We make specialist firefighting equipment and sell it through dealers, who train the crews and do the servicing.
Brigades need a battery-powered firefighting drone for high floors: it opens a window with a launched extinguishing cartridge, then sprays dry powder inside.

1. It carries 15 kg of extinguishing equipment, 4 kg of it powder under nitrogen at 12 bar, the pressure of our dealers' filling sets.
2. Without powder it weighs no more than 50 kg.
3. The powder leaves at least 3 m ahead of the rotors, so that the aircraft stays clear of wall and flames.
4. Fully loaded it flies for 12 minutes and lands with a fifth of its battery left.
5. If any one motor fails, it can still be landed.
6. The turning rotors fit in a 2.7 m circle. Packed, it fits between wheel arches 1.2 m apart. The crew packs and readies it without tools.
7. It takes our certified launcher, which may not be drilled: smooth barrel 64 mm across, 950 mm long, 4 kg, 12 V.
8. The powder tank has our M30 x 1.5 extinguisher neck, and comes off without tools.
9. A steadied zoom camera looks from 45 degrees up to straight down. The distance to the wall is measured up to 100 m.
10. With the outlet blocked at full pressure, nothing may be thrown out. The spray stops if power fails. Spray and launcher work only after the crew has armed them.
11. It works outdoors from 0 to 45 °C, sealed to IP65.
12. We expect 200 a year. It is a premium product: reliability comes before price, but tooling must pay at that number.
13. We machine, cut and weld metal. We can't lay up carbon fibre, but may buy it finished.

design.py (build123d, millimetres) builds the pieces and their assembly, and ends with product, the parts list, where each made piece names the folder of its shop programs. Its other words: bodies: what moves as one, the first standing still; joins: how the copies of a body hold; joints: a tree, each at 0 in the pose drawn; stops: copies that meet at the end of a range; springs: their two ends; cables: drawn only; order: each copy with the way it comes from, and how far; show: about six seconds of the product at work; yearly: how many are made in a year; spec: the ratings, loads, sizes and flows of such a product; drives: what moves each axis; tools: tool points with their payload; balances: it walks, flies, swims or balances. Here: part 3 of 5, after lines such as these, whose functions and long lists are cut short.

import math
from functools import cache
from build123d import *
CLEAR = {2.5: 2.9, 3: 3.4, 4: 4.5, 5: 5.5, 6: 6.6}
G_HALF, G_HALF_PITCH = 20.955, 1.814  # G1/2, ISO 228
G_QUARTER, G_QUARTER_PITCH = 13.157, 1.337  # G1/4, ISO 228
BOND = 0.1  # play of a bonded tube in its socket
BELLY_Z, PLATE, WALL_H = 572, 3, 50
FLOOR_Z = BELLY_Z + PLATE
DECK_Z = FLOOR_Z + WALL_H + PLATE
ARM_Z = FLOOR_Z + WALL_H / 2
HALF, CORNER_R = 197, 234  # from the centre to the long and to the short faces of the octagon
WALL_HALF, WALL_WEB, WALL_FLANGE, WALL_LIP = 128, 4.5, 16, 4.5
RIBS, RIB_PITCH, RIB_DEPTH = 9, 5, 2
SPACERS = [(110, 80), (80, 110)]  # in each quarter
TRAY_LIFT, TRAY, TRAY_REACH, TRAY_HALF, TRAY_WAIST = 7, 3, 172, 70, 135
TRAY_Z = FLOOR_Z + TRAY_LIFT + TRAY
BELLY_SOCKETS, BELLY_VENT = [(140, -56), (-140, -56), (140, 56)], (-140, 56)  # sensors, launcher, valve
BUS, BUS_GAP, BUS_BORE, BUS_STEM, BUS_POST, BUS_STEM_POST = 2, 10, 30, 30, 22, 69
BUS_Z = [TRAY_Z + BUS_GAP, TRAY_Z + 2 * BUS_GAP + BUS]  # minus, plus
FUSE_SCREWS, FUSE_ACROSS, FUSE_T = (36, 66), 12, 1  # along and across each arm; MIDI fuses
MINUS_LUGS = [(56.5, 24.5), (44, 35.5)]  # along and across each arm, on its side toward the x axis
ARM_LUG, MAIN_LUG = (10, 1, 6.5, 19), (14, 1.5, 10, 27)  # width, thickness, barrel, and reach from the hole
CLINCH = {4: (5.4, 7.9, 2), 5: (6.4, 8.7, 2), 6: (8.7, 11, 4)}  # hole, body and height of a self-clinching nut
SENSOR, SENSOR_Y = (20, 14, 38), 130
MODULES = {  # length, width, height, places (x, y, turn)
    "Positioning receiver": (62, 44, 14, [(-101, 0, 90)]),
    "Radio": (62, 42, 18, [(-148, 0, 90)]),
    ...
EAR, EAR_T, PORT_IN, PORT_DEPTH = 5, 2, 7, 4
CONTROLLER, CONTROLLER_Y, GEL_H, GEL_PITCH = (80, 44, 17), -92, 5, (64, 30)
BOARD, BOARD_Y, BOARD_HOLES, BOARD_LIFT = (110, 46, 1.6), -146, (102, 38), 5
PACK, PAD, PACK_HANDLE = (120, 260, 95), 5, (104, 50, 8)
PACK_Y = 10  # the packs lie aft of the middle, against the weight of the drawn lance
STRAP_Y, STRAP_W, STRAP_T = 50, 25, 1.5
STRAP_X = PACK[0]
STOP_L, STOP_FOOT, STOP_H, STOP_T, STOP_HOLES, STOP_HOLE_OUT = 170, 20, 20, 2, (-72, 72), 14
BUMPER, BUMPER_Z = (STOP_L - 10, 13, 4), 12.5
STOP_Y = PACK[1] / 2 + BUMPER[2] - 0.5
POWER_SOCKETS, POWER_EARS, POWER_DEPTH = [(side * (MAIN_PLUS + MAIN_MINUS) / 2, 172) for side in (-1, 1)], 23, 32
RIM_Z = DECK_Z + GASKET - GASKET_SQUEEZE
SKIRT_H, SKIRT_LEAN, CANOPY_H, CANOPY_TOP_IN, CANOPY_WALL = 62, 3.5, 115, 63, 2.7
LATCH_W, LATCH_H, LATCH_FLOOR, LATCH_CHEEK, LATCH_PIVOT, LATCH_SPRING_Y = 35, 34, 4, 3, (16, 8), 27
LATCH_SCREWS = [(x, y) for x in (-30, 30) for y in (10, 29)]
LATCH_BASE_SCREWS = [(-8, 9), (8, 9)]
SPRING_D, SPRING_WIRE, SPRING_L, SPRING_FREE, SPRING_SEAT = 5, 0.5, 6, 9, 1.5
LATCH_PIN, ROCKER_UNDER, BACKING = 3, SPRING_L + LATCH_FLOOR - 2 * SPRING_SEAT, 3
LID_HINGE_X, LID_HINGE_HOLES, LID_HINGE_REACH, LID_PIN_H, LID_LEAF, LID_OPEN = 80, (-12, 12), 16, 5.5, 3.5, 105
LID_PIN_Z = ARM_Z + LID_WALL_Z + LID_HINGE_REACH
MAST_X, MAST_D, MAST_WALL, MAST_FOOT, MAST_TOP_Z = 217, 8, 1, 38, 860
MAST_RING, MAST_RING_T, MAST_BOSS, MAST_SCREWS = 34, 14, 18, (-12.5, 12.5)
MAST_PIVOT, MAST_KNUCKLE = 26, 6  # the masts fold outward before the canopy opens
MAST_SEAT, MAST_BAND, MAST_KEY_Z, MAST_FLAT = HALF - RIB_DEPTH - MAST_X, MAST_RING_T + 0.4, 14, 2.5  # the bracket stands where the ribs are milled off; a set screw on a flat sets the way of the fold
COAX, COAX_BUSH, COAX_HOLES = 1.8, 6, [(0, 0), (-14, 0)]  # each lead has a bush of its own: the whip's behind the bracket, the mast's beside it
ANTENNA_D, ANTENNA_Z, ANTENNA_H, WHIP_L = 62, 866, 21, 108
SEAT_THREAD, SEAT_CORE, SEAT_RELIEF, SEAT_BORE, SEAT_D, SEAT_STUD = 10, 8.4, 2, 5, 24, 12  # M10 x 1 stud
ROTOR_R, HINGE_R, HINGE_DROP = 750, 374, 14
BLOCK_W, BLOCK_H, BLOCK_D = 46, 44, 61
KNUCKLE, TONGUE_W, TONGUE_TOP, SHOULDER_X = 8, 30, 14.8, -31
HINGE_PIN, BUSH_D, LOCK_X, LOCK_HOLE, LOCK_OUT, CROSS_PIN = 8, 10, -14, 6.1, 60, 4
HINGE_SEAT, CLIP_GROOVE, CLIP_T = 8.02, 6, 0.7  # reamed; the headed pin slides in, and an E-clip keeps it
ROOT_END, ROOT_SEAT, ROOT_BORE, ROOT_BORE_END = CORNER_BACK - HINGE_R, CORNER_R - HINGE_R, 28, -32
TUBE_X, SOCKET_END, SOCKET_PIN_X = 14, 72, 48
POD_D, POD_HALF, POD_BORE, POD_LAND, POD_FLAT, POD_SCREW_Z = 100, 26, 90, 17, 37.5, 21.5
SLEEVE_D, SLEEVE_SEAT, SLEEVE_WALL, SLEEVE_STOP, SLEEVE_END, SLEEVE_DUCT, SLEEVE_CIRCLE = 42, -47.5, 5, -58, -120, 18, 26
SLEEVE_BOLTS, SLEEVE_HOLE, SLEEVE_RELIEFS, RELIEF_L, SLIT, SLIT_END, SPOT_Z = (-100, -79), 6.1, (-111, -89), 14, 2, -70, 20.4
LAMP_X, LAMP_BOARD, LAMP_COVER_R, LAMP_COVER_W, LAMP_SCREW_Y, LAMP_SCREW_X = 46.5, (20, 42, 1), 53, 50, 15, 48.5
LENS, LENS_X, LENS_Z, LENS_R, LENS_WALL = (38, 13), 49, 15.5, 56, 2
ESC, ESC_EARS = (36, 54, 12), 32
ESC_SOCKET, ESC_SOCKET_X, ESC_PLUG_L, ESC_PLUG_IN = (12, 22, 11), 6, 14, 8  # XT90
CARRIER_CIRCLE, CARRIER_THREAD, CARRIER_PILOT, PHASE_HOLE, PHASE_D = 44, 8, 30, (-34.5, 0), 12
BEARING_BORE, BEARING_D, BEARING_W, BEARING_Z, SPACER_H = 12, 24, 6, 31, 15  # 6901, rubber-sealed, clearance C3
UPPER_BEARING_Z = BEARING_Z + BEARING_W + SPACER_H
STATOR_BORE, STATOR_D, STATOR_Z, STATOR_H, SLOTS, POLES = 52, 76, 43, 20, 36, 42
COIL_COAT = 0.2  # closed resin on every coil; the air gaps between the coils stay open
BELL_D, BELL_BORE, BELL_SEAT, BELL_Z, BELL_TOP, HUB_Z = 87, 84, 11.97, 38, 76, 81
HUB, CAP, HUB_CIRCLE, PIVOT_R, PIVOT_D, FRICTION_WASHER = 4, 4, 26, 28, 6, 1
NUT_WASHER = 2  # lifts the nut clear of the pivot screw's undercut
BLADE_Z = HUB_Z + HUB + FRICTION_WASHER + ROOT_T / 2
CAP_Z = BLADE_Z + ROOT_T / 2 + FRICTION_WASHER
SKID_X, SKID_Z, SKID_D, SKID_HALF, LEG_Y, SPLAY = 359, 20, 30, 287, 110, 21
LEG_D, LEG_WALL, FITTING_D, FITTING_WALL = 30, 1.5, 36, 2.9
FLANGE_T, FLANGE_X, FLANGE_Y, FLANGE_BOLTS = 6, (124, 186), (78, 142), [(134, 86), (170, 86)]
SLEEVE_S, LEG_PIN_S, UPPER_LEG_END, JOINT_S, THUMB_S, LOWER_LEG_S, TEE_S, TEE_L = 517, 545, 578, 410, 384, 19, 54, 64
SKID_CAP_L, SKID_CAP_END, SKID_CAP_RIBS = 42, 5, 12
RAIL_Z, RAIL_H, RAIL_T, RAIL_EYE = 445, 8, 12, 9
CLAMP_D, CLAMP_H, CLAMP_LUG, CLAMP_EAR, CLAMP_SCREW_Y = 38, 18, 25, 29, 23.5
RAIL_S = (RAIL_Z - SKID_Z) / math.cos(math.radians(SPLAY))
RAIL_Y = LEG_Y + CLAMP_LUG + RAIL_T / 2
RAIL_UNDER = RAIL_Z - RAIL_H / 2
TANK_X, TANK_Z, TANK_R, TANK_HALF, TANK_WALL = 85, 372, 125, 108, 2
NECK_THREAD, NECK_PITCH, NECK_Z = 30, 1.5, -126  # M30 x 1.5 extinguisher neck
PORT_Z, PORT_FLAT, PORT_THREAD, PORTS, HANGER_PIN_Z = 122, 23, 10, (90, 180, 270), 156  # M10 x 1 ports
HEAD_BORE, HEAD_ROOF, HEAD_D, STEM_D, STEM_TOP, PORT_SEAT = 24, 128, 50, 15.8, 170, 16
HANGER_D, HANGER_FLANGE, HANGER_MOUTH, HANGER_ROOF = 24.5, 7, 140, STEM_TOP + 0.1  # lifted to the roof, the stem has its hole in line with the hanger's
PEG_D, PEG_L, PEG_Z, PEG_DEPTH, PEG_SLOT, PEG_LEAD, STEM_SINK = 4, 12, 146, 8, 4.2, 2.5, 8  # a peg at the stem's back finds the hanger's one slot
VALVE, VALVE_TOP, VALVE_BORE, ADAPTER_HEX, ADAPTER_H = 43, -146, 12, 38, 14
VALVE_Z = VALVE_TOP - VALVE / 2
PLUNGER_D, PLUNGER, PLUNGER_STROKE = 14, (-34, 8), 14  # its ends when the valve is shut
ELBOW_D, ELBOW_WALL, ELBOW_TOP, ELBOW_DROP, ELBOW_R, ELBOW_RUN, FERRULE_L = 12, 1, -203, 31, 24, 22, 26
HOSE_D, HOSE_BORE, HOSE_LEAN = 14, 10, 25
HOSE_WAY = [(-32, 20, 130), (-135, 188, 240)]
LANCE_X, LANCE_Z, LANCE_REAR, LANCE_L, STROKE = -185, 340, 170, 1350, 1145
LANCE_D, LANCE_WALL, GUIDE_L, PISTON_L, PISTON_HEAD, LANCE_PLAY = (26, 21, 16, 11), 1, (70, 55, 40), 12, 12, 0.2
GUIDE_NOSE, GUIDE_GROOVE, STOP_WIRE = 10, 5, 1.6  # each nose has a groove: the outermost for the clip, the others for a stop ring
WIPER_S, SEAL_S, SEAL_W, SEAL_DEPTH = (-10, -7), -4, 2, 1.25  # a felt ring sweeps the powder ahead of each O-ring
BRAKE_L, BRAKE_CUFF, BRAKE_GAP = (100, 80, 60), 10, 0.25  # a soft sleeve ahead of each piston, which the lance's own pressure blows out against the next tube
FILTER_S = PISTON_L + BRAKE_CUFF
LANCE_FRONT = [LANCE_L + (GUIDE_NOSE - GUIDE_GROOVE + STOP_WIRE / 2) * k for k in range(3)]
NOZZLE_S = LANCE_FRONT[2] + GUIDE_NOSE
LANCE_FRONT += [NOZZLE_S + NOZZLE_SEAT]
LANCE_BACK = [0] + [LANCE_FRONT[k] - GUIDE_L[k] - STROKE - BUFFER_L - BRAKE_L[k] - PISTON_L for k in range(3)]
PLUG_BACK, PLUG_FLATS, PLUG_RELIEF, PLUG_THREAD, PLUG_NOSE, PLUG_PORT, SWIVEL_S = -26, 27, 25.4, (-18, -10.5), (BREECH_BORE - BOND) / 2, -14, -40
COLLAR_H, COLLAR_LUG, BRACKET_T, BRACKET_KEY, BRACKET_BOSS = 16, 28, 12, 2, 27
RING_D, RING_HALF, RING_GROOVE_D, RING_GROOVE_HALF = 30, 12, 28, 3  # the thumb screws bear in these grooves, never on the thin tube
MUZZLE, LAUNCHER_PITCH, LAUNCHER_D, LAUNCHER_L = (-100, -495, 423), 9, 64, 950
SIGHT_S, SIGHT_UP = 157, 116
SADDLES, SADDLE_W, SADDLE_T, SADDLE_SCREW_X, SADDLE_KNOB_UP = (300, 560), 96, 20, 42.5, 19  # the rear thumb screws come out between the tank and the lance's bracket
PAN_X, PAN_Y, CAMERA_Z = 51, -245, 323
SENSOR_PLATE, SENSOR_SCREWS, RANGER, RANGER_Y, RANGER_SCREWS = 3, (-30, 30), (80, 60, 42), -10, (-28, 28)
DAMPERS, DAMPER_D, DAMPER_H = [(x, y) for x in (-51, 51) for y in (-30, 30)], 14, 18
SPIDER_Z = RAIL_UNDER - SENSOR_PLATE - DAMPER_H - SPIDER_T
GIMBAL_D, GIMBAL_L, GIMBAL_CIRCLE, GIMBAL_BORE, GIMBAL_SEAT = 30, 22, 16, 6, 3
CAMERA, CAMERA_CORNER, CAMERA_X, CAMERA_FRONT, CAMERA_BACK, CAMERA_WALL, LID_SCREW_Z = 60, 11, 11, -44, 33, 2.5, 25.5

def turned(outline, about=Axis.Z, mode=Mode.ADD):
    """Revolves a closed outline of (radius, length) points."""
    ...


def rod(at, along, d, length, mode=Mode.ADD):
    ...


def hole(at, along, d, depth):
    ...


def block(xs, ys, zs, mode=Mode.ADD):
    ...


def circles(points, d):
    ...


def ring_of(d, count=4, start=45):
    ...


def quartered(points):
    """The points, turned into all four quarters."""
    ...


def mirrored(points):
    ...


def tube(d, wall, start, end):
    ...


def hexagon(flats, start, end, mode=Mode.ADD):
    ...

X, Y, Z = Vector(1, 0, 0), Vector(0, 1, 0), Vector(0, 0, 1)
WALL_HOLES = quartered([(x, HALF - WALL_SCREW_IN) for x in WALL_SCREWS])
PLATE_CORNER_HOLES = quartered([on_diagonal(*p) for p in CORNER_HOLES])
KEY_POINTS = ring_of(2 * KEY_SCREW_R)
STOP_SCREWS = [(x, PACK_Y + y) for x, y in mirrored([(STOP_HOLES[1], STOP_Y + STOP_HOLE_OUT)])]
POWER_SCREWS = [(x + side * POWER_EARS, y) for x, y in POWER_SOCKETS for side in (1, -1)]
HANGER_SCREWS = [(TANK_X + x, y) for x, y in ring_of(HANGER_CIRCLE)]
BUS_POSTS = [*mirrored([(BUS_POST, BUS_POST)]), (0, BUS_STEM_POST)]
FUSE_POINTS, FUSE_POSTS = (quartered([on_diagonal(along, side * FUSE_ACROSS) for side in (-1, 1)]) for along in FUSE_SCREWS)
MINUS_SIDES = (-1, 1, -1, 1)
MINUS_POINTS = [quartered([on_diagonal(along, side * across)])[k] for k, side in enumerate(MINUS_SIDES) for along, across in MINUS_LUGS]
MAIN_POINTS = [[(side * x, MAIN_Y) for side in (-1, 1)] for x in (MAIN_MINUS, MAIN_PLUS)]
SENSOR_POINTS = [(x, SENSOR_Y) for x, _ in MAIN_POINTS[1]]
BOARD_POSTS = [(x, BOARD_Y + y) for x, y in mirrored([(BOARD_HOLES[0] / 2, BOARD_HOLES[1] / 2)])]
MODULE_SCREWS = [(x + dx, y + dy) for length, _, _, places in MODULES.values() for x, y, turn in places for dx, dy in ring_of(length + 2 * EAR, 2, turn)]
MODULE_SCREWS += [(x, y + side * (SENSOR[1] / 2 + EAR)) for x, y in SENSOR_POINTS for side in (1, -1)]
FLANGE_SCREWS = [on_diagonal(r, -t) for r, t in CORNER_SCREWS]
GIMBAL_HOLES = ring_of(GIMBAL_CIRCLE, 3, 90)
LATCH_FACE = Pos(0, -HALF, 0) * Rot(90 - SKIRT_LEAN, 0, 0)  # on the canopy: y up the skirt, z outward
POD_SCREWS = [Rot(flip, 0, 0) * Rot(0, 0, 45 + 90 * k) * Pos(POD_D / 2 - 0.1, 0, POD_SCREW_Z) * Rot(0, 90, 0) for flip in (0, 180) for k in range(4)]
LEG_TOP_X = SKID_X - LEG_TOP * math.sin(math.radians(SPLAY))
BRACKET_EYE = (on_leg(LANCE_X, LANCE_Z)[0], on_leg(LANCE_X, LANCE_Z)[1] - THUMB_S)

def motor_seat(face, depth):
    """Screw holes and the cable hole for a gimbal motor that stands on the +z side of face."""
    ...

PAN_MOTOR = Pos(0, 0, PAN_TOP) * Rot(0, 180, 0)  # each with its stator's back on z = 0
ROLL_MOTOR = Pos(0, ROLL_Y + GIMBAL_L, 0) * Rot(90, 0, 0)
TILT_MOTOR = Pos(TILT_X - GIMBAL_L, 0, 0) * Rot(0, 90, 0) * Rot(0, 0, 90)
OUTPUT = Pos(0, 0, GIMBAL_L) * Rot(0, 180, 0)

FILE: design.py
def camera_section(inset):
    with BuildSketch() as section:
        with Locations((CAMERA_X, 0)):
            Rectangle(CAMERA - 2 * inset, CAMERA - 2 * inset)
        chamfer(section.vertices(), CAMERA_CORNER - 0.6 * inset)
        fillet(section.vertices(), 6 - inset)
    return section.sketch


@cache
def make_camera_case():
    with BuildPart() as case:
        with BuildSketch(Plane.XZ.offset(-CAMERA_BACK)):
            add(camera_section(0))
        extrude(amount=CAMERA_BACK - CAMERA_FRONT)
        chamfer(case.edges().group_by(Axis.Y)[0], 1.5)
        rod((CAMERA_X, CAMERA_FRONT, 0), -Y, 52, 6)
        with BuildSketch(Plane.XZ.offset(-CAMERA_BACK)):
            add(camera_section(CAMERA_WALL))
        extrude(amount=CAMERA_BACK - CAMERA_FRONT - CAMERA_WALL, mode=Mode.SUBTRACT)
        hole((CAMERA_X, CAMERA_FRONT - 6, 0), Y, 42, 12)
        hole((CAMERA_X, CAMERA_FRONT - 6, 0), Y, 47.4, 4)
        for x, z in ring_of(60):  # dimples in the corners of the front
            hole((CAMERA_X + x, CAMERA_FRONT, z), Y, 3.5, 1)
        for z in (LID_SCREW_Z, -LID_SCREW_Z):
            rod((CAMERA_X, CAMERA_BACK, z), -Y, 6.5, 12)
            hole((CAMERA_X, CAMERA_BACK, z), -Y, 2.2, 9)
        motor_seat(TILT_MOTOR * OUTPUT, CAMERA_WALL)
        hole((CAMERA_X + CAMERA / 2, 0, 0), -X, 22, CAMERA_WALL)  # the driver reaches the tilt motor's screws through it
    return case.part


@cache
def make_camera_lid():
    with BuildPart() as lid:
        with BuildSketch(Plane.XZ.offset(-CAMERA_BACK)):
            add(camera_section(0))
            circles([(CAMERA_X, LID_SCREW_Z), (CAMERA_X, -LID_SCREW_Z)], 3.1)
            circles([(CAMERA_X + x, z) for x, z in ring_of(30, 2, 0)], CLEAR[2.5])
        extrude(amount=-CAMERA_WALL)
    return lid.part

# ---- Bought parts: fasteners
@cache
def make_screw(standard, m, length):
    with BuildPart() as screw:
        if standard == "ISO4762":
            head, top = {2.5: 4.5, 3: 5.5, 4: 7, 5: 8.5, 6: 10}[m] / 2, m
            crown = [(head, 0), (head, 0.9 * m), (0.9 * head, m), (0, m)]
        elif standard == "ISO7380":
            head, top = 0.95 * m, 0.55 * m
            crown = [(head, 0), (head, 0.15 * top), (0.9 * head, 0.4 * top), (0.4 * head, top), (0, top)]
        elif standard == "TAPPING":
            top = 0.8 * m
            crown = [(0.95 * m, 0), (0.95 * m, 0.5 * m), (0.65 * m, top), (0, top)]
        else:
            top = 0
            crown = [(1.12 * m, 0), (0, 0)]
        neck = (m / 2, -0.62 * m if standard == "ISO10642" else 0)
        turned([(0, -length), (0.38 * m, -length), (m / 2, 0.12 * m - length), neck, *crown])
        hexagon((0.8 if standard == "ISO4762" else 0.6) * m, top, top - 0.42 * m, Mode.SUBTRACT)
    return screw.part


@cache
def make_set_screw(m, length):
    with BuildPart() as screw:  # ISO 4026
        turned([(0, -length), (0.38 * m, -length), (m / 2, 0.12 * m - length), (m / 2, 0), (0, 0)])
        hexagon(m / 2, 0, -0.39 * length, Mode.SUBTRACT)
    return screw.part


@cache
def make_lock_nut():
    with BuildPart() as nut:  # ISO 7040 M5
        hexagon(8, 0, 4.7)
        turned([(0, 4.7), (3.75, 4.7), (3.2, 6.2), (0, 6.2)])
        hole((0, 0, 0), Z, 5, 6.2)
    return nut.part


@cache
def make_ring(bore, outside, height):
    """A washer, spacer, standoff or bearing ring, standing on z = 0."""
    with BuildPart() as ring:
        tube(outside, (outside - bore) / 2, 0, height)
    return ring.part


@cache
def make_dowel(d, length):
    """A dowel, or a spring pin at its fitted size and without its slot"""
    with BuildPart() as pin:
        Cylinder(d / 2, length, align=(Align.CENTER, Align.CENTER, Align.MIN))
        chamfer(pin.edges().filter_by(GeomType.CIRCLE), 0.1 * d)
    return pin.part


@cache
def make_o_ring(bore, cord):
    with BuildPart() as ring:
        Torus((bore + cord) / 2, cord / 2)
    return ring.part


@cache
def make_standoff(m, flats, length, stud=0):
    with BuildPart() as post:
        hexagon(flats, 0, length)
        hole((0, 0, length), -Z, m, length - 1 if stud else length)
        if stud:
            rod((0, 0, 0), -Z, m, stud)
    return post.part


@cache
def make_pivot_screw():
    with BuildPart() as screw:  # ISO 7379, 6 x 16
        turned([(0, -9.5), (2, -9.5), (2.5, -9), (2.5, -2.4), (1.93, -2.4), (1.93, 0), (2.99, 0), (2.99, 16), (5, 16), (5, 20.1), (4.6, 20.5), (0, 20.5)])
        hexagon(3, 20.5, 18.1, Mode.SUBTRACT)
    return screw.part


@cache
def make_hinge_pin():
    """Its head bears on z = 0."""
    r, groove = HINGE_PIN / 2 - 0.01, BLOCK_W + 0.2
    with BuildPart() as pin:
        turned([(0, 1.5), (5.5, 1.5), (6, 1), (6, 0), (r, 0), (r, -groove), (CLIP_GROOVE / 2, -groove), (CLIP_GROOVE / 2, -groove - CLIP_T - 0.05), (r, -groove - CLIP_T - 0.05),
                (r, -groove - 1.7), (r - 0.5, -groove - 2.2), (0, -groove - 2.2)])
    return pin.part


@cache
def make_e_clip():
    with BuildPart() as clip:  # DIN 6799, 6; open toward +x
        with BuildSketch():
            Circle(6)
            Circle(CLIP_GROOVE / 2, mode=Mode.SUBTRACT)
            Rectangle(6, 5.3, align=(Align.MIN, Align.CENTER), mode=Mode.SUBTRACT)
        extrude(amount=CLIP_T)
    return clip.part


@cache
def make_hinge_bush():
    with BuildPart() as bush:
        turned([(4.02, -8.5), (4.8, -8.5), (BUSH_D / 2, -7.9), (BUSH_D / 2, 0), (7.5, 0), (7.5, 1), (4.02, 1)])
    return bush.part


@cache
def make_lock_pin(length, balls=0):
    """Two balls lock it, and sink in under the button. They are drawn standing out where they are given a place, and otherwise sunk"""
    with BuildPart() as pin:
        turned([(0, -length), (2.3, -length), (2.98, 0.8 - length), (2.98, 0), (7, 0), (7, 3), (5.5, 4.5), (2.5, 4.5), (2.5, 6), (0, 6)])
        if balls:
            with Locations((2.2, 0, -balls), (-2.2, 0, -balls)):
                Sphere(1.4)
    return pin.part


@cache
def make_thumb_screw(m, length, head, height, collar):
    with BuildPart() as screw:
        turned([(0, -length), (0.38 * m, -length), (m / 2, 0.12 * m - length), (m / 2, 0), (0.9 * m, 0), (0.9 * m, collar), (head / 2, collar), (head / 2, collar + height - 1),
                (head / 2 - 1, collar + height), (head / 10, collar + height), (head / 10, collar + height - 0.6), (0, collar + height - 0.6)])
        for x, y in ring_of(head * 1.1, 12):
            hole((x, y, collar), Z, head / 6, height)
    return screw.part


# ---- Bought parts: motors and electrics
@cache
def make_stator():
    with BuildPart() as stator:
        tube(STATOR_D, (STATOR_D - STATOR_BORE) / 2, STATOR_Z, STATOR_Z + STATOR_H)
        with Locations((0, 0, STATOR_Z + STATOR_H / 2)):
            with PolarLocations(STATOR_D / 2, SLOTS, 180 / SLOTS):
                Box(15, 1.2, STATOR_H, mode=Mode.SUBTRACT)  # air passes between the coils
            with PolarLocations(32.5, SLOTS):
                Box(7 + 2 * COIL_COAT, 4.2 + 2 * COIL_COAT, STATOR_H + 7 + 2 * COIL_COAT)
    return stator.part


@cache
def make_magnet_ring():
    with BuildPart() as ring:
        with BuildSketch(Plane.XY.offset(STATOR_Z - 1)):
            Circle(BELL_BORE / 2 - 0.03)
            Circle(STATOR_D / 2 + 0.5, mode=Mode.SUBTRACT)
            with PolarLocations(STATOR_D / 2 + 0.5, POLES):
                Rectangle(4, 0.8, mode=Mode.SUBTRACT)
        extrude(amount=STATOR_H + 2)
    return ring.part


def cased(length, width, height, ears):
    """A potted or cased module along x, with two screw ears."""
    with BuildSketch() as plan:
        RectangleRounded(length, width, 3)
    extrude(plan.sketch, height)
    with BuildSketch() as foot:
        SlotCenterToCenter(2 * ears, 9)
        circles([(ears, 0), (-ears, 0)], CLEAR[3])
    extrude(foot.sketch, EAR_T)


@cache
def make_speed_controller():
    with BuildPart() as esc:
        cased(ESC[1], ESC[0], ESC[2], ESC_EARS)
        depth, width, height = ESC_SOCKET
        block((-width / 2, width / 2), (-ESC_SOCKET_X, -ESC_SOCKET_X - depth), (ESC[2], ESC[2] + height))
        with Locations((0, -ESC_SOCKET_X, ESC[2] + height / 2)):
            add(plug_nose(), mode=Mode.SUBTRACT)
    return esc.part


@cache
def plug_nose():
    """It points to -y; two cut corners key it."""
    with BuildPart() as nose:
        with BuildSketch(Plane.XZ) as section:
            Rectangle(ESC_SOCKET[1] - 3, ESC_SOCKET[2] - 3)
            chamfer(section.vertices().group_by(Axis.X)[0], 2.5)
        extrude(amount=ESC_PLUG_IN)
    return nose.part


@cache
def make_controller_plug():
    with BuildPart() as plug:
        Box(ESC_SOCKET[1] - 1, ESC_PLUG_L, ESC_SOCKET[2] - 1, align=(Align.CENTER, Align.MIN, Align.CENTER))
        add(plug_nose())
    return plug.part


@cache
def make_module(name):
    length, width, height, _ = MODULES[name]
    with BuildPart() as module:
        cased(length, width, height, length / 2 + EAR)
        with Locations((0, 0, height)):
            with GridLocations(1, width / 6, 1, 5):
                Box(length - 4 * PORT_IN + 2, 2, 3, mode=Mode.SUBTRACT)
            with GridLocations(length - 2 * PORT_IN, 1, 2, 1):  # sockets for keyed plugs, which go in from above
                Box(8, width - 8, 2 * PORT_DEPTH, mode=Mode.SUBTRACT)
    return module.part


@cache
def make_current_sensor():
    """It is closed round a pack's plus lead, which runs along x."""
    width, length, height = SENSOR
    with BuildPart() as sensor:
        cased(length, width, height, length / 2 + EAR)
        hole((-length / 2, 0, BUS_Z[1] + BUS + MAIN_LUG[2] / 2 - TRAY_Z), X, 12, length)
    return sensor.part


@cache
def make_arm_fuse():
    pitch = FUSE_SCREWS[1] - FUSE_SCREWS[0]
    with BuildPart() as fuse:
        with BuildSketch():
            with Locations((pitch / 2, 0)):
                RectangleRounded(pitch + 11, 12, 3)
            circles([(0, 0), (pitch, 0)], CLEAR[5])
        extrude(amount=FUSE_T)
        block((pitch / 2 - 8, pitch / 2 + 8), (-6, 6), (0, 7))
    return fuse.part


@cache
def make_lug(m, width, thick, barrel, reach):
    """A crimped ring lug; its lead leaves along +x."""
    with BuildPart() as lug:
        with BuildSketch():
            with Locations((width / 4, 0)):
                SlotCenterToCenter(width / 2, width)
            circles([(0, 0)], CLEAR[m])
        extrude(amount=thick)
        rod((0.75 * width, 0, barrel / 2 + 0.05), X, barrel, reach - 0.75 * width)
    return lug.part


@cache
def make_clinch_nut(m):
    shank, body, height = CLINCH[m]
    with BuildPart() as nut:
        turned([(m / 2, -0.9), (shank / 2, -0.9), (shank / 2, 0), (body / 2, 0), (body / 2, height), (m / 2, height)])
    return nut.part


@cache
def make_flight_controller():
    length, width, height = CONTROLLER
    with BuildPart() as unit:
        with BuildSketch():
            RectangleRounded(length, width, 4)
        extrude(amount=height - 7)
        block((-19, 19), (-19, 19), (0, height))
        with Locations((0, 0, height - 7)), GridLocations(58, 13, 2, 3):
            Box(10, 9, 8, mode=Mode.SUBTRACT)
    return unit.part


@cache
def make_gel_damper():
    with BuildPart() as pad:
        rod((0, 0, 0), Z, 12, GEL_H)
    return pad.part


@cache
def make_battery():
    with BuildPart() as pack:
        Box(*PACK, align=(Align.CENTER, Align.CENTER, Align.MIN))
        fillet(pack.edges().filter_by(Axis.Y), 6)
        with BuildSketch(Plane.XY.offset(PACK[2])):  # the handle, folded flat
            RectangleRounded(*PACK_HANDLE[:2], 12)
            with Locations((0, -10)):
                RectangleRounded(PACK_HANDLE[0] - 20, PACK_HANDLE[1], 5, mode=Mode.SUBTRACT)
        extrude(amount=PACK_HANDLE[2])
    return pack.part


@cache
def make_battery_strap():
    with BuildPart() as strap:
        with BuildSketch(Plane.XZ):
            with Locations((0, (PAD + PACK[2] - PLATE) / 2)):
                RectangleRounded(2 * (STRAP_X + STRAP_T), PACK[2] + PAD + PLATE + 2 * STRAP_T, STRAP_T + 0.3)
                Rectangle(2 * STRAP_X, PACK[2] + PAD + PLATE, mode=Mode.SUBTRACT)
        extrude(amount=STRAP_W / 2, both=True)
        block((-20, 20), (-STRAP_W / 2 - 3, STRAP_W / 2 + 3), (PAD + PACK[2], PAD + PACK[2] + 6))
    return strap.part


@cache
def make_power_socket():
    with BuildPart() as socket:
        cased(34, 16, 14, POWER_EARS)
        with BuildSketch():
            RectangleRounded(34, 16, 3)
        extrude(amount=-POWER_DEPTH)
        block((-14, 14), (-5, 5), (3, 14), Mode.SUBTRACT)
    return socket.part


@cache
def make_power_plug():
    with BuildPart() as plug:
        with BuildSketch(Plane.XY.offset(14)):
            RectangleRounded(34, 16, 3)
        extrude(amount=18)
        block((-14, 14), (-5, 5), (3, 14))
    return plug.part


@cache
def make_panel_part(thread, flange, height, depth):
    """A switch or socket whose flange lies on z = 0 and whose threaded barrel goes down through the panel."""
    with BuildPart() as part:
        turned([(0, -depth), (thread / 2, -depth), (thread / 2, 0), (flange / 2, 0), (flange / 2, 2), (thread / 2, 3), (thread / 2, height - 1), (thread / 2 - 1, height), (0, height)])
    return part.part


@cache
def make_panel_nut(thread, flats):
    with BuildPart() as nut:
        hexagon(flats, 0, 3)
        hole((0, 0, 0), Z, thread, 3)
    return nut.part


def lid_hinge_leaf(side, barrels):
    """A leaf toward side along y; the pin runs along x."""
    block((-20, 20), (side * (LID_PIN_H + 0.3), side * (LID_HINGE_REACH + 7)), (0, LID_LEAF))
    for start, end in barrels:
        rod((start, 0, LID_PIN_H), X, 2 * LID_PIN_H - 0.4, end - start)
        block((start, end), (0, side * (LID_PIN_H + 1)), (0.3, LID_LEAF))
    for x in LID_HINGE_HOLES:
        hole((x, side * LID_HINGE_REACH, 0), Z, CLEAR[3], LID_LEAF)


@cache
def make_lid_hinge_fixed():
    with BuildPart() as leaf:
        lid_hinge_leaf(-1, [(-20, -7.1), (7.1, 20)])
        rod((-20, 0, LID_PIN_H), X, 5, 40)
        with Locations(Pos(0, 0, LID_PIN_H) * Rot(LID_OPEN - SKIRT_LEAN, 0, 0)), GridLocations(27, 1, 2, 1):  # the stops
            with Locations((0, 6, LID_LEAF - LID_PIN_H + 2)):
                Box(12, 7, 4)
    return leaf.part


@cache
def make_lid_hinge_moving():
    with BuildPart() as leaf:
        lid_hinge_leaf(1, [(-7, 7)])
        hole((-20, 0, LID_PIN_H), X, 5.04, 40)
    return leaf.part


@cache
def make_mast_hinge_fixed():
    floor = MAST_PIVOT - MAST_KNUCKLE
    with BuildPart() as fork:
        turned([(0, MAST_BOSS - 8), (2.5, MAST_BOSS - 8), (3, MAST_BOSS - 7.5), (3, MAST_BOSS), (7, MAST_BOSS), (7, MAST_PIVOT + 4), (0, MAST_PIVOT + 4)])
        block((-4, 4), (MAST_FLAT, 4), (MAST_KEY_Z - 2, MAST_KEY_Z + 2), Mode.SUBTRACT)
        block((-8, 8), (-3.55, 3.55), (floor, MAST_PIVOT + 4), Mode.SUBTRACT)
        block((4.5, 8), (-8, 8), (floor, MAST_PIVOT + 4), Mode.SUBTRACT)
        hole((0, -8, MAST_PIVOT), Y, 4.04, 16)
    return fork.part


@cache
def make_mast_hinge_moving():
    with BuildPart() as knuckle:
        block((-MAST_KNUCKLE, MAST_KNUCKLE), (-3.5, 3.5), (MAST_PIVOT - MAST_KNUCKLE, MAST_PIVOT))
        fillet(knuckle.edges().filter_by(Axis.Y).group_by(Axis.X)[-1].sort_by(Axis.Z)[0], MAST_KNUCKLE - 0.01)
        block((-4.5, 4.5), (-3.5, 3.5), (MAST_PIVOT, MAST_PIVOT + 7))
        rod((0, 0, MAST_PIVOT + 6.5), Z, 11, MAST_FOOT + 3 - MAST_PIVOT)
        rod((0, -6.5, MAST_PIVOT), Y, 4, 13)
        hole((0, 0, MAST_FOOT + 1), Y - Z, 2.6, 9)  # the lead leaves by the side, and passes the pivot in a loop outside
        hole((0, 0, MAST_FOOT), Z, MAST_D + BOND, 10)
    return knuckle.part


@cache
def make_antenna():
    with BuildPart() as antenna:
        turned([(5, 0), (ANTENNA_D / 2 - 2, 0), (ANTENNA_D / 2, 2), (ANTENNA_D / 2, ANTENNA_H - 6), (ANTENNA_D / 2 - 3, ANTENNA_H - 3), (14, ANTENNA_H), (0, ANTENNA_H), (0, SEAT_STUD + 2),
                (5, SEAT_STUD + 2)])
    return antenna.part


@cache
def make_whip():
    with BuildPart() as whip:
        turned([(0, -7), (3, -7), (3, 0), (5.5, 0), (5.5, 20), (4.5, 24), (4.5, WHIP_L - 2), (3, WHIP_L), (0, WHIP_L)])
    return whip.part


# ---- Bought parts: powder circuit
@cache
def make_valve_body():
    half = VALVE / 2
    with BuildPart() as valve:
        Box(VALVE, VALVE, VALVE)
        chamfer(valve.edges().filter_by(Axis.Z), 2)
        rod((-half, 0, 0), -X, 22, 10)
        with BuildSketch(Plane.XZ) as side:  # coil and its plug
            Polygon((-74, 20), (-74, -19), (-73, -19), (-73, -47), (-38, -47), (-38, -19), (-31, -19), (-31, 20), align=None)
        extrude(amount=17, both=True)
        rod((-74, 0, 2), -X, 12, 5)
        with Locations(Pos(-38, 0, -35) * Rot(0, 90, 0)):
            Cylinder(9, 14, align=(Align.CENTER, Align.CENTER, Align.MIN))
        hole((0, 0, -half), Z, VALVE_BORE, VALVE)
        for way in (1, -1):
            hole((0, 0, way * half), Z * -way, G_HALF, 10.5)
        hole((PLUNGER[1], 0, 0), -X, PLUNGER_D + 0.05, PLUNGER[1] - PLUNGER[0] + PLUNGER_STROKE)
    return valve.part


@cache
def make_valve_plunger():
    with BuildPart() as plunger:
        rod((PLUNGER[1], 0, 0), -X, PLUNGER_D, PLUNGER[1] - PLUNGER[0])
    return plunger.part


@cache
def make_union():
    """Its shoulder lies on z = 0, under the valve."""
    depth = VALVE_TOP - VALVE - ELBOW_TOP
    with BuildPart() as union:
        turned([(5, 10), (G_HALF / 2, 10), (G_HALF / 2, 0), (12, 0), (12, -3), (9, -3), (9, -31), (ELBOW_D / 2, -31), (ELBOW_D / 2, -depth), (5, -depth)])
        hexagon(24, -12, -3)
        hexagon(21, -31, -14)
        hole((0, 0, 10), -Z, 10, 30)
        hole((0, 0, -depth), -Z, ELBOW_D, 30)
    return union.part


@cache
def make_port_fitting(kind):
    outline = {"gauge": [(4, 6), (4, 9), (12.5, 9), (12.5, 19), (11, 20), (0, 20)],
               "relief": [(5.5, 6), (5.5, 22), (3, 24), (0, 24)],
               "filler": [(4, 6), (4, 13), (5, 13), (5, 22), (0, 22)]}[kind]
    with BuildPart() as fitting:
        turned([(0, -8), (PORT_THREAD / 2, -8), (PORT_THREAD / 2, 0), (6, 0), (6, 6), *outline])
        hexagon(13, 0, 6)
    return fitting.part


ELBOW_END = Vector(TANK_X - ELBOW_R - ELBOW_RUN, 0, TANK_Z + ELBOW_TOP - ELBOW_DROP - ELBOW_R)
SWIVEL = Vector(LANCE_X, LANCE_REAR - SWIVEL_S, LANCE_Z)
SWIVEL_WAY = Vector(math.sin(math.radians(HOSE_LEAN)), 0, -math.cos(math.radians(HOSE_LEAN)))
SWIVEL_REACH, FERRULE_GRIP = 36, 16


@cache
def make_hose():
    start, end = ELBOW_END, SWIVEL + SWIVEL_WAY * (SWIVEL_REACH - 10)
    with BuildPart() as hose:
        with BuildLine() as way:
            Line((0, 0, 0), -X * 11)
            Spline(-X * 11, *[Vector(p) - start for p in HOSE_WAY], end + SWIVEL_WAY * 11 - start, tangents=[-X, -SWIVEL_WAY])
            Line(end + SWIVEL_WAY * 11 - start, end - start)
        with BuildSketch(Plane.YZ):
            Circle(HOSE_D / 2)
            Circle(HOSE_BORE / 2, mode=Mode.SUBTRACT)
        sweep(path=way.wire())
    return hose.part


@cache
def make_hose_ferrule():
    with BuildPart() as ferrule:
        turned([(ELBOW_D / 2, -FERRULE_GRIP), (7, -FERRULE_GRIP), (8, 2 - FERRULE_GRIP), (8, FERRULE_L - FERRULE_GRIP), (HOSE_D / 2, FERRULE_L - FERRULE_GRIP), (HOSE_D / 2, 0), (ELBOW_D / 2, 0)])
    return ferrule.part


@cache
def make_hose_swivel():
    """Its G1/4 stud points to +z, its hose end to +x."""
    seat = PLUG_BACK - SWIVEL_S
    with BuildPart() as swivel:
        turned([(0, -9), (8, -9), (9, -8), (9, seat), (G_QUARTER / 2, seat), (G_QUARTER / 2, seat + 10), (0, seat + 10)])
        hexagon(19, seat - 5, seat)
        rod((0, 0, 0), X, 16, SWIVEL_REACH)
        hole((0, 0, -4.5), Z, 9, seat + 15)
        hole((0, 0, 0), X, 9, SWIVEL_REACH)
        hole((SWIVEL_REACH - 10, 0, 0), X, HOSE_D, 10)
    return swivel.part


# ---- Bought parts: launcher and sensors. The launcher is a sealed, certified unit; only its outside is drawn
@cache
def make_launcher():
    r = LAUNCHER_D / 2
    bands = [p for s in (400, 690, 800) for p in ((r, s), (r + 4, s + 3), (r + 4, s + 24), (r, s + 27))]
    with BuildPart() as launcher:
        turned([(0, 24), (r, 24), *bands, (r, LAUNCHER_L - 70), (r + 10, LAUNCHER_L - 25), (0, LAUNCHER_L - 25)])
        hexagon(96, LAUNCHER_L - 25, LAUNCHER_L)
        rod((0, 0, SIGHT_S + 45), Z, LAUNCHER_D + 8, 56)  # the sight's band, riser and body
        block((-15, 15), (r, SIGHT_UP - 15), (SIGHT_S + 50, SIGHT_S + 96))
        block((-22, 22), (SIGHT_UP - 42, SIGHT_UP - 28), (SIGHT_S + 44, SIGHT_S + 102))
        rod((0, SIGHT_UP, SIGHT_S), Z, 48, 30)
        rod((0, SIGHT_UP, SIGHT_S), Z, 42, 125)
        hole((0, SIGHT_UP, SIGHT_S), Z, 40, 14)
        rod((0, SIGHT_UP - 4, SIGHT_S + 75), -X, 18, 32)
        rod((0, SIGHT_UP - 35, SIGHT_S + 75), -X, 22, 32)
    return launcher.part


@cache
def make_muzzle_cap():
    with BuildPart() as cap:
        turned([(0, 3), (26, 3), (27, 0), (31, 0), (33.5, 2.5), (33.5, 36), (LAUNCHER_D / 2, 36), (LAUNCHER_D / 2, 24), (0, 24)])
    return cap.part


@cache
def make_lens(d, edge, crown):
    with BuildPart() as lens:
        with BuildSketch(Plane.XZ):
            with BuildLine():
                Polyline((0, edge + crown), (0, 0), (d / 2, 0), (d / 2, edge))
                TangentArc((0, edge + crown), (d / 2, edge), tangent=(1, 0))
            make_face()
        revolve(axis=Axis.Z)
    return lens.part


RANGER_EYES = [(-16, 30), (21, 9)]  # x, diameter


@cache
def make_ranging_head():
    width, depth, height = RANGER
    with BuildPart() as head:
        Box(*RANGER, align=(Align.CENTER, Align.CENTER, Align.MIN))
        fillet(head.edges().filter_by(Axis.Y), 4)
        chamfer(head.edges().group_by(Axis.Y)[0], 1)
        for x, d in RANGER_EYES:
            hole((x, -depth / 2, height / 2 + 1), Y, d, 6)
        for x in RANGER_SCREWS:
            hole((x, 0, 0), Z, 3, 7)
    return head.part


@cache
def make_damper():
    with BuildPart() as damper:
        r = DAMPER_D / 2
        turned([(0, 0), (r, 0), (r, 2), (r - 1, 3), (r - 1, DAMPER_H - 3), (r, DAMPER_H - 2), (r, DAMPER_H), (0, DAMPER_H)])
        hole((0, 0, 0), Z, 3, 7)
        hole((0, 0, DAMPER_H), -Z, 3, 7)
    return damper.part


@cache
def make_gimbal_stator():
    with BuildPart() as stator:
        turned([(GIMBAL_BORE / 2, 0), (GIMBAL_D / 2, 0), (GIMBAL_D / 2, 5), (12.9, 5), (12.9, GIMBAL_L - 5.1), (GIMBAL_BORE / 2, GIMBAL_L - 5.1)])
        for x, y in GIMBAL_HOLES:
            hole((x, y, 0), Z, 2.5, 4.8)
    return stator.part


@cache
def make_gimbal_rotor():
    with BuildPart() as rotor:
        turned([(13, 5.3), (GIMBAL_D / 2, 5.3), (GIMBAL_D / 2, GIMBAL_L), (GIMBAL_BORE / 2, GIMBAL_L), (GIMBAL_BORE / 2, GIMBAL_L - 5), (13, GIMBAL_L - 5)])
        for x, y in GIMBAL_HOLES:
            hole((x, y, GIMBAL_L), -Z, 2.5, 4.8)
    return rotor.part


@cache
def make_zoom_block():
    """Its back lies on z = 0 and it looks along +z."""
    with BuildPart() as zoom:
        Box(42, 42, 42, align=(Align.CENTER, Align.CENTER, Align.MIN))
        chamfer(zoom.edges().filter_by(Axis.Z), 4)
        turned([(0, 42), (20, 42), (20, 77), (17, 77), (14, 75), (0, 76.5)])
        for x, y in ring_of(30, 2, 0):
            hole((x, y, 0), Z, 2.5, 5)
    return zoom.part


@cache
def make_cable_bush(seat, leads, length, flange, squeeze=0.3):
    """A sealing grommet with a hole for each lead; its seat squeezes it onto them."""
    with BuildPart() as bush:
        turned([(0, -length), (seat / 2 - 0.2, -length), (seat / 2 + squeeze, 0.5 - length), (seat / 2 + squeeze, 0), (flange / 2, 0), (flange / 2, 1), (0, 1)])
        for d, x, y in leads:
            hole((x, y, -length), Z, d, length + 1)
    return bush.part


@cache
def make_hole_plug():
    with BuildPart() as plug:
        turned([(0, -4.5), (10.5, -4.5), (11.8, -CAMERA_WALL - 0.1), (11.3, -CAMERA_WALL - 0.1), (11.3, 0), (13, 0), (13, 2), (7, 5), (0, 5)])
    return plug.part


# ---- Where the copies stand
FLIP, TO_X, TO_FRONT, TO_BACK = Rot(180, 0, 0), Rot(0, 90, 0), Rot(90, 0, 0), Rot(-90, 0, 0)  # each turns +z to that side
ARMS = ["rear right", "rear left", "front left", "front right"]
QUARTERS = [Rot(0, 0, 45 + 90 * k) for k in range(4)]
SOCKET_NAMES = ["Sensor socket", "Launcher socket", "Valve socket"]
HINGES = [q * Pos(HINGE_R, 0, ARM_Z) for q in QUARTERS]
PODS = [q * Pos(ROTOR_R, 0, ARM_Z) for q in QUARTERS]
ROTOR_NAMES = [f"{arm} {level} rotor" for arm in ARMS for level in ("upper", "lower")]
MOTORS = [pod * side for pod in PODS for side in (Pos(), FLIP)]
PROPELLERS = [motor * Rot(0, 0, 90) for motor in MOTORS]
CONTROLLERS = [motor * Pos(0, 0, POD_HALF) * FLIP * Rot(0, 0, 90) for motor in MOTORS]
PIVOTS = [hub * Rot(0, 0, a) * Pos(PIVOT_R, 0) for hub in PROPELLERS for a in (0, 180)]
BLADE_KINDS = [kind for kind in ("Upper blade CCW", "Lower blade CW", "Upper blade CW", "Lower blade CCW") * 2 for _ in range(2)]
LAMPS = [pod * Pos(LAMP_X, 0) * TO_X * Rot(0, 0, 90) for pod in PODS]
SIDES = [Pos(), Rot(0, 0, 180)]
PACK_BED = [Pos(0, PACK_Y, DECK_Z) * side for side in SIDES]
LEGS = [side * Pos(SKID_X, y, SKID_Z) * Rot(0, -SPLAY, 0) for side in SIDES for y in (-LEG_Y, LEG_Y)]  # right front, right rear, left rear, left front
LEG_SIGNS = [(1, -1), (1, 1), (-1, 1), (-1, -1)]
CLAMPS = [leg * Pos(0, 0, RAIL_S) * Rot(0, 0, 180 * (k % 2)) for k, leg in enumerate(LEGS)]
COLLARS = [leg * Pos(0, 0, THUMB_S) * FLIP for leg in LEGS[2:]]
BRACKETS = [leg * Pos(0, COLLAR_LUG + BRACKET_T - BRACKET_KEY, THUMB_S) * TO_FRONT for leg in LEGS[2:]]
WALLS = [Rot(0, 0, 90 * k) * Pos(0, HALF, ARM_Z) for k in range(4)]  # rear, left, front, right
MASTS = [side * Pos(MAST_X, 0, ARM_Z) for side in SIDES]
CANOPY = Pos(0, 0, RIM_Z)
LATCH = CANOPY * LATCH_FACE
LID_HINGES = [Rot(0, 0, 180) * Pos(x, -HALF, LID_PIN_Z) * TO_FRONT for x in (LID_HINGE_X, -LID_HINGE_X)]
LID_LEAVES = [at * Pos(0, 0, LID_PIN_H) * Rot(-SKIRT_LEAN, 0, 0) * Pos(0, 0, -LID_PIN_H) for at in LID_HINGES]
TANK = Pos(TANK_X, 0, TANK_Z)
TANK_PORTS = [TANK * Rot(0, 0, a) * Pos(PORT_FLAT, 0, PORT_Z) * TO_X for a in PORTS]
LANCE = Pos(LANCE_X, LANCE_REAR, LANCE_Z) * TO_FRONT
LAUNCHER = Pos(*MUZZLE) * Rot(-LAUNCHER_PITCH, 0, 0) * Rot(0, 0, 180) * TO_FRONT
SADDLE_PLACES = [LAUNCHER * Pos(0, 0, s) for s in SADDLES]
SENSORS = Pos(PAN_X, PAN_Y, RAIL_UNDER - SENSOR_PLATE)
SPIDER = Pos(PAN_X, PAN_Y, SPIDER_Z)
GIMBAL = Pos(PAN_X, PAN_Y, CAMERA_Z)
GIMBAL_MOTORS = [GIMBAL * at for at in (PAN_MOTOR, ROLL_MOTOR, TILT_MOTOR)]
RANGING = SENSORS * Pos(0, RANGER_Y, SENSOR_PLATE)
FUSES = [q * Pos(FUSE_SCREWS[0], side * FUSE_ACROSS, BUS_Z[1] + BUS) for q in QUARTERS for side in (-1, 1)]
PLUS_LUGS = [fuse * Pos(FUSE_SCREWS[1] - FUSE_SCREWS[0], 0, FUSE_T) for fuse in FUSES]
ARM_MINUS_LUGS = [q * Pos(along, side * across, BUS_Z[0] + BUS) for q, side in zip(QUARTERS, MINUS_SIDES) for along, across in MINUS_LUGS]
MAIN_LUGS = [Pos(x, y, z + BUS) * Rot(0, 0, 90) for points, z in zip(MAIN_POINTS, BUS_Z) for x, y in points]


def above(points, z):
    return [Pos(x, y, z) for x, y in points]


def below(points, z):
    return [Pos(x, y, z) * FLIP for x, y in points]


def within(frames, places):
    return [frame * at for frame in frames for at in places]


UNDER_FLANGES = [(sx * x, sy * y) for sx, sy in LEG_SIGNS for x, y in FLANGE_SCREWS]
LEG_BOLTS = [(sx * x, sy * y) for sx, sy in LEG_SIGNS for x, y in FLANGE_BOLTS]
AT = {
    "Belly plate": [Pos(0, 0, BELLY_Z)],
    "Deck plate": [Pos(0, 0, DECK_Z - PLATE)],
    "Rear wall": WALLS[:1],
    "Front wall": WALLS[2:3],
    "Side wall": [WALLS[3], WALLS[1]],
    "Corner block": [q * Pos(CORNER_R, 0, ARM_Z) for q in QUARTERS],
    "Wall screw": below(WALL_HOLES, BELLY_Z) + above(WALL_HOLES, DECK_Z),
    "Belly corner screw, thread lock": below([p for p in PLATE_CORNER_HOLES if all(math.dist(p, q) > 1 for q in UNDER_FLANGES)], BELLY_Z),
    "Deck corner screw, thread lock": above(PLATE_CORNER_HOLES, DECK_Z),
    "Root key screw, thread lock": below(KEY_POINTS, BELLY_Z) + above(KEY_POINTS, DECK_Z),
    "Tray sleeve": above(quartered(SPACERS), FLOOR_Z),
    "Deck spacer": above(quartered(SPACERS), TRAY_Z),
    "Belly spacer screw": below(quartered(SPACERS), BELLY_Z),
    "Deck spacer screw, thread lock": above(quartered(SPACERS), DECK_Z),
    **{name: below([at], BELLY_Z) for name, at in zip(SOCKET_NAMES, BELLY_SOCKETS)},
    "Belly vent": below([BELLY_VENT], BELLY_Z),
    "Belly socket nut": above([*BELLY_SOCKETS, BELLY_VENT], FLOOR_Z),
    "Arming switch": [WALLS[0] * Pos(0, -RIB_DEPTH, 0) * TO_BACK],
    "Arming switch nut": [WALLS[0] * Pos(0, -WALL_WEB, 0) * TO_FRONT],
    "Avionics tray": [Pos(0, 0, TRAY_Z - TRAY)],
    "Minus bus plate": [Pos(0, 0, BUS_Z[0])],
    "Plus bus plate": [Pos(0, 0, BUS_Z[1])],
    "Minus clinch nut": below(MINUS_POINTS, BUS_Z[0]),
    "Fuse clinch nut": below(FUSE_POINTS, BUS_Z[1]),
    "Main clinch nut": [at for points, z in zip(MAIN_POINTS, BUS_Z) for at in below(points, z)],
    "Fuse post": [Pos(lug.position.X, lug.position.Y, TRAY_Z) for lug in PLUS_LUGS],
    "Arm fuse": FUSES,
    "Plus lug": PLUS_LUGS,
    "Minus lug": ARM_MINUS_LUGS,
    "Main lug": MAIN_LUGS,
    "Fuse screw": within(FUSES, [Pos(0, 0, FUSE_T)]) + within(PLUS_LUGS, [Pos(0, 0, ARM_LUG[1])]),
    "Minus lug screw": within(ARM_MINUS_LUGS, [Pos(0, 0, ARM_LUG[1])]),
    "Main lug screw": within(MAIN_LUGS, [Pos(0, 0, MAIN_LUG[1])]),
    "Current sensor": [Pos(x, y, TRAY_Z) * Rot(0, 0, 90) for x, y in SENSOR_POINTS],
    "Bus post": [at for z in BUS_Z for at in above(BUS_POSTS, z - BUS_GAP)],
    "Bus screw": above(BUS_POSTS, BUS_Z[1] + BUS),
    **{name: [Pos(x, y, TRAY_Z) * Rot(0, 0, turn) for x, y, turn in places] for name, (*_, places) in MODULES.items()},
    "Module screw, thread lock": above(MODULE_SCREWS, TRAY_Z + EAR_T),
    "Gel damper": above([(x, CONTROLLER_Y + y) for x, y in mirrored([(GEL_PITCH[0] / 2, GEL_PITCH[1] / 2)])], TRAY_Z),
    "Flight controller": [Pos(0, CONTROLLER_Y, TRAY_Z + GEL_H)],
    "Board post": above(BOARD_POSTS, TRAY_Z),
    "Payload board": [Pos(0, BOARD_Y, TRAY_Z + BOARD_LIFT)],

    "Board screw": above(BOARD_POSTS, TRAY_Z + BOARD_LIFT + BOARD[2]),
    "Battery pad": [Pos(0, 0, DECK_Z)],
    "Battery stop": within(PACK_BED, [Pos(0, STOP_Y)]),
    "Battery bumper": within(PACK_BED, [Pos(0, STOP_Y, BUMPER_Z) * TO_FRONT]),
    "Battery stop screw, thread lock": above(STOP_SCREWS, DECK_Z + STOP_T),
    "Battery": above([(side * PACK[0] / 2, PACK_Y) for side in (-1, 1)], DECK_Z + PAD),
    "Battery strap": above([(0, PACK_Y + side * STRAP_Y) for side in (1, -1)], DECK_Z),
    "Power socket": above(POWER_SOCKETS, DECK_Z),
    "Power plug": above(POWER_SOCKETS, DECK_Z),
    "Power socket screw, thread lock": above(POWER_SCREWS, DECK_Z + EAR_T),
    "Canopy gasket": [Pos(0, 0, DECK_Z)],
    "Canopy": [CANOPY],
    "Latch base": [LATCH],
    "Latch rocker": [LATCH],
    "Latch pin": [LATCH * Pos(-LATCH_W / 2, *LATCH_PIVOT) * TO_X],
    "Latch spring": [LATCH * Pos(0, LATCH_SPRING_Y, LATCH_FLOOR - SPRING_SEAT)],
    "Latch backing plate": [LATCH * Pos(0, 0, -CANOPY_WALL - BACKING)],
    "Latch screw": within([LATCH], above(LATCH_SCREWS, 0)),
    "Latch base screw": within([LATCH], below(LATCH_BASE_SCREWS, -CANOPY_WALL - BACKING)),
    "Canopy hinge fixed leaf": LID_HINGES,
    "Canopy hinge moving leaf": LID_LEAVES,
    "Hinge backing plate": within(LID_LEAVES, [Pos(0, LID_HINGE_REACH, -CANOPY_WALL - BACKING)]),
    "Fixed leaf screw": within(LID_HINGES, above([(x, -LID_HINGE_REACH) for x in LID_HINGE_HOLES], LID_LEAF)),
    "Moving leaf screw": within(LID_LEAVES, above([(x, LID_HINGE_REACH) for x in LID_HINGE_HOLES], LID_LEAF)),
    "Mast bracket": MASTS,
    "Mast bracket screw": within(MASTS, [Pos(HALF - WALL_WEB - MAST_X, 0, z) * Rot(0, -90, 0) for z in MAST_SCREWS]),
    "Mast hinge fork": MASTS,
    "Mast hinge knuckle": MASTS,
    "Mast set screw, thread lock": within(MASTS, [Pos(0, MAST_FLAT + 4, MAST_KEY_Z) * TO_BACK]),
    "Mast": within(MASTS, [Pos(0, 0, MAST_FOOT)]),
    "Antenna seat": within(MASTS, [Pos(0, 0, ANTENNA_Z - ARM_Z)]),
    "GNSS antenna": within(MASTS, [Pos(0, 0, ANTENNA_Z - ARM_Z)]),
    "Radio whip": within(MASTS, [Pos(0, 0, -MAST_BOSS) * FLIP]),
    "Hinge root": HINGES,
    "Root seal": within(HINGES, [Pos(ROOT_END + 1, 0) * TO_X * Rot(0, 0, 90)]),
    "Hinge bush": within(HINGES, [Pos(0, -TONGUE_W / 2, -HINGE_DROP) * TO_FRONT, Pos(0, TONGUE_W / 2, -HINGE_DROP) * TO_BACK]),
    "Hinge socket": HINGES,
    "Hinge pin": within(HINGES, [Pos(0, BLOCK_W / 2, -HINGE_DROP) * TO_BACK]),
    "Hinge pin clip": within(HINGES, [Pos(0, -BLOCK_W / 2 - 0.22, -HINGE_DROP) * TO_FRONT * Rot(0, 0, 90)]),
    "Arm lock pin": within(HINGES, [Pos(LOCK_X, 0, BLOCK_H / 2)]),
    "Arm tube": within(HINGES, [Pos(TUBE_X, 0, 0)]),
    "Arm cross pin": within(HINGES, [Pos(SOCKET_PIN_X, -20, 0) * TO_BACK]),
    "Pod sleeve": PODS,
    "Sleeve standoff": within(PODS, above([(x, 0) for x in SLEEVE_BOLTS], -20)),
    "Sleeve clamp screw": within(PODS, above([(x, 0) for x in SLEEVE_BOLTS], SPOT_Z) + below([(x, 0) for x in SLEEVE_BOLTS], -SPOT_Z)),
    "Sleeve screw": within(PODS, [Pos(SLEEVE_SEAT - SLEEVE_WALL, y, z) * Rot(0, -90, 0) for y, z in ring_of(SLEEVE_CIRCLE)]),
    "Pod cable bush": within(PODS, [Pos(-POD_FLAT, 0) * TO_X]),
    "Motor cable bush": within(MOTORS, below([PHASE_HOLE], POD_HALF)),
    **{name: within(MASTS, [Pos(HALF - WALL_WEB - MAST_X, -x, z) * Rot(0, -90, 0)]) for name, (x, z) in zip(("Wall cable bush", "Mast cable bush"), COAX_HOLES)},
    "Pod housing": PODS,
    "Pod screw": within(PODS, POD_SCREWS),
    "Pod side cover": within(PODS, SIDES),
    "Lamp board": LAMPS,
    "Lamp cover": PODS,
    "Lamp lens": within(LAMPS, above([(0, LENS_Z), (0, -LENS_Z)], LENS_X - LAMP_X)),
    "Lamp screw": within(LAMPS, above([(LAMP_SCREW_Y, 0), (-LAMP_SCREW_Y, 0)], LAMP_SCREW_X - LAMP_X)),
    "Motor plate": MOTORS,
    "Stator carrier": MOTORS,
    "Carrier screw, thread lock": within(MOTORS, below(ring_of(CARRIER_CIRCLE), POD_HALF + 0.12)),
    "Speed controller": CONTROLLERS,
    "Controller plug": within(CONTROLLERS, [Pos(0, -ESC_SOCKET_X, ESC[2] + ESC_SOCKET[2] / 2)]),
    "Speed controller screw, thread lock": within(MOTORS, below(ring_of(2 * ESC_EARS, 2, 90), POD_HALF - EAR_T)),
    "Motor stator": MOTORS,
    "Motor magnet ring": MOTORS,
    "Rotor bell": MOTORS,
    "Motor shaft": MOTORS,
    "Bearing outer ring": within(MOTORS, [Pos(0, 0, BEARING_Z), Pos(0, 0, UPPER_BEARING_Z)]),
    "Bearing inner ring": within(MOTORS, [Pos(0, 0, BEARING_Z), Pos(0, 0, UPPER_BEARING_Z)]),
    "Bearing spacer": within(MOTORS, [Pos(0, 0, BEARING_Z + BEARING_W), Pos(0, 0, UPPER_BEARING_Z + BEARING_W)]),
    "Shaft washer": within(MOTORS, [Pos(0, 0, BEARING_Z) * FLIP]),
    "Shaft screw, thread lock": within(MOTORS, [Pos(0, 0, BEARING_Z - 1) * FLIP]),
    "Propeller hub": within(PROPELLERS, [Pos(0, 0, HUB_Z)]),
    "Hub screw, thread lock": within(PROPELLERS, above(ring_of(HUB_CIRCLE), HUB_Z + HUB)),
    "Blade pivot screw": within(PIVOTS, [Pos(0, 0, HUB_Z + 16) * FLIP]),
    "Friction washer": within(PIVOTS, [Pos(0, 0, HUB_Z + HUB), Pos(0, 0, CAP_Z - FRICTION_WASHER)]),
    **{kind: [at * Pos(0, 0, BLADE_Z) * (FLIP if "Lower" in kind else Pos()) for at, its in zip(PIVOTS, BLADE_KINDS) if its == kind] for kind in BLADE_KINDS},
    "Propeller cap": within(PROPELLERS, [Pos(0, 0, CAP_Z)]),
    "Blade nut washer": within(PIVOTS, [Pos(0, 0, CAP_Z + CAP)]),
    "Blade nut": within(PIVOTS, [Pos(0, 0, CAP_Z + CAP + NUT_WASHER)]),
    "Leg flange": [Pos(sx * LEG_TOP_X, sy * LEG_Y, BELLY_Z - FLANGE_T / 2) * SIDES[sx < 0] * (FLIP if sx * sy < 0 else Pos()) for sx, sy in LEG_SIGNS],
    "Leg flange screw": below(UNDER_FLANGES, BELLY_Z - FLANGE_T),
    "Leg flange bolt": below(LEG_BOLTS, BELLY_Z - FLANGE_T),
    "Leg flange nut": above(LEG_BOLTS, FLOOR_Z),
    "Leg sleeve": within(LEGS, [Pos(0, 0, SLEEVE_S)]),
    "Leg cross pin": within(LEGS, [Pos(0, -17.5, LEG_PIN_S) * TO_BACK]),
    "Upper leg": within(LEGS, [Pos(0, 0, JOINT_S)]),
    "Leg spigot": within(LEGS, [Pos(0, 0, JOINT_S)]),
    "Lower leg": LEGS,
    "Leg thumb screw": [leg * Pos(LEG_D / 2 if k < 2 else CLAMP_D / 2 - 1, 0, THUMB_S) * TO_X for k, leg in enumerate(LEGS)],
    "Tee stub": LEGS,
    "Tee barrel": within(LEGS, [TO_FRONT]),
    "Skid": within(SIDES, [Pos(SKID_X, 0, SKID_Z) * TO_FRONT]),
    "Skid cap": within(SIDES, [Pos(SKID_X, 0, SKID_Z) * end * Pos(0, 0, SKID_HALF + SKID_CAP_END - SKID_CAP_L) for end in (TO_FRONT, TO_BACK)]),
    "Rail clamp": CLAMPS,
    "Rail clamp screw": within(CLAMPS, [Pos(COLLAR_H / 2, CLAMP_SCREW_Y) * TO_X]),
    "Payload rail": above([(0, -RAIL_Y), (0, RAIL_Y)], RAIL_Z),
    "Rail screw": within(CLAMPS, [Pos(0, -CLAMP_LUG - RAIL_T) * TO_FRONT]),
    "Tank hanger": [TANK],
    "Hanger screw, thread lock": above(HANGER_SCREWS, FLOOR_Z),
    "Tank release pin": [TANK * Pos(-HANGER_D / 2, 0, HANGER_PIN_Z) * Rot(0, -90, 0)],
    "Tank shell": [TANK, TANK * FLIP],
    "Tank head": [TANK],
    "Tank peg": [TANK * Pos(0, STEM_D / 2 - PEG_DEPTH, PEG_Z) * TO_BACK],
    "Tank backing ring": [TANK],
    "Tank neck": [TANK],
    "Pressure gauge": TANK_PORTS[:1],
    "Relief valve": TANK_PORTS[1:2],
    "Filling valve": TANK_PORTS[2:],
    "Neck O-ring": [TANK * Pos(0, 0, NECK_Z + 2)],
    "Valve adapter": [TANK],
    "Powder valve body": [TANK * Pos(0, 0, VALVE_Z)],
    "Powder valve plunger": [TANK * Pos(0, 0, VALVE_Z)],
    "Outlet union": [TANK * Pos(0, 0, VALVE_TOP - VALVE)],
    "Outlet elbow": [TANK * Pos(0, 0, ELBOW_TOP)],
    "Hose ferrule": [Pos(ELBOW_END) * Rot(0, -90, 0)],
    "Powder hose": [Pos(ELBOW_END)],
    "Hose swivel": [Plane(SWIVEL, x_dir=SWIVEL_WAY, z_dir=-Y).location],
    "Lance collar": COLLARS,
    "Lance bracket": BRACKETS,
    "Lance knob": within(BRACKETS, [FLIP]),
    "Lance thumb screw": within(BRACKETS, [Pos(BRACKET_EYE[0], BRACKET_EYE[1] - RING_GROOVE_D / 2 - 16, BRACKET_T / 2) * TO_FRONT]),
    "Lance ring": [LANCE * Pos(0, 0, LANCE_REAR - y + COLLAR_LUG + BRACKET_T / 2 - BRACKET_KEY) for y in (LEG_Y, -LEG_Y)],
    "Lance breech": [LANCE],
    "Breech plug": [LANCE],
    "Breech O-ring": [LANCE * Pos(0, 0, SEAL_S)],
    **{f"Lance tube {d}": [LANCE * Pos(0, 0, s)] for d, s in zip(LANCE_D, LANCE_BACK)},
    **{f"Lance guide {d}": [LANCE * Pos(0, 0, s)] for d, s in zip(LANCE_D[:3], LANCE_FRONT)},
    **{f"Lance piston {d}": [LANCE * Pos(0, 0, s)] for d, s in zip(LANCE_D[1:], LANCE_BACK[1:])},
    **{f"Piston O-ring {d}": [LANCE * Pos(0, 0, s + SEAL_S)] for d, s in zip(LANCE_D[1:], LANCE_BACK[1:])},
    **{f"Lance wiper {d}": [LANCE * Pos(0, 0, s + WIPER_S[0])] for d, s in zip(LANCE_D[1:], LANCE_BACK[1:])},
    **{f"Lance stop ring {d}": [LANCE * Pos(0, 0, s + GUIDE_GROOVE)] for d, s in zip(LANCE_D[1:3], LANCE_FRONT[1:])},
    **{f"Lance brake sleeve {d}": [LANCE * Pos(0, 0, s + PISTON_L)] for d, s in zip(LANCE_D[1:], LANCE_BACK[1:])},
    **{f"Lance brake filter {d}": [LANCE * Pos(0, 0, s + FILTER_S)] for d, s in zip(LANCE_D[1:], LANCE_BACK[1:])},
    **{f"Lance buffer {d}": [LANCE * Pos(0, 0, s + PISTON_L + brake)] for d, s, brake in zip(LANCE_D[1:], LANCE_BACK[1:], BRAKE_L)},
    "Lance nozzle": [LANCE * Pos(0, 0, NOZZLE_S)],
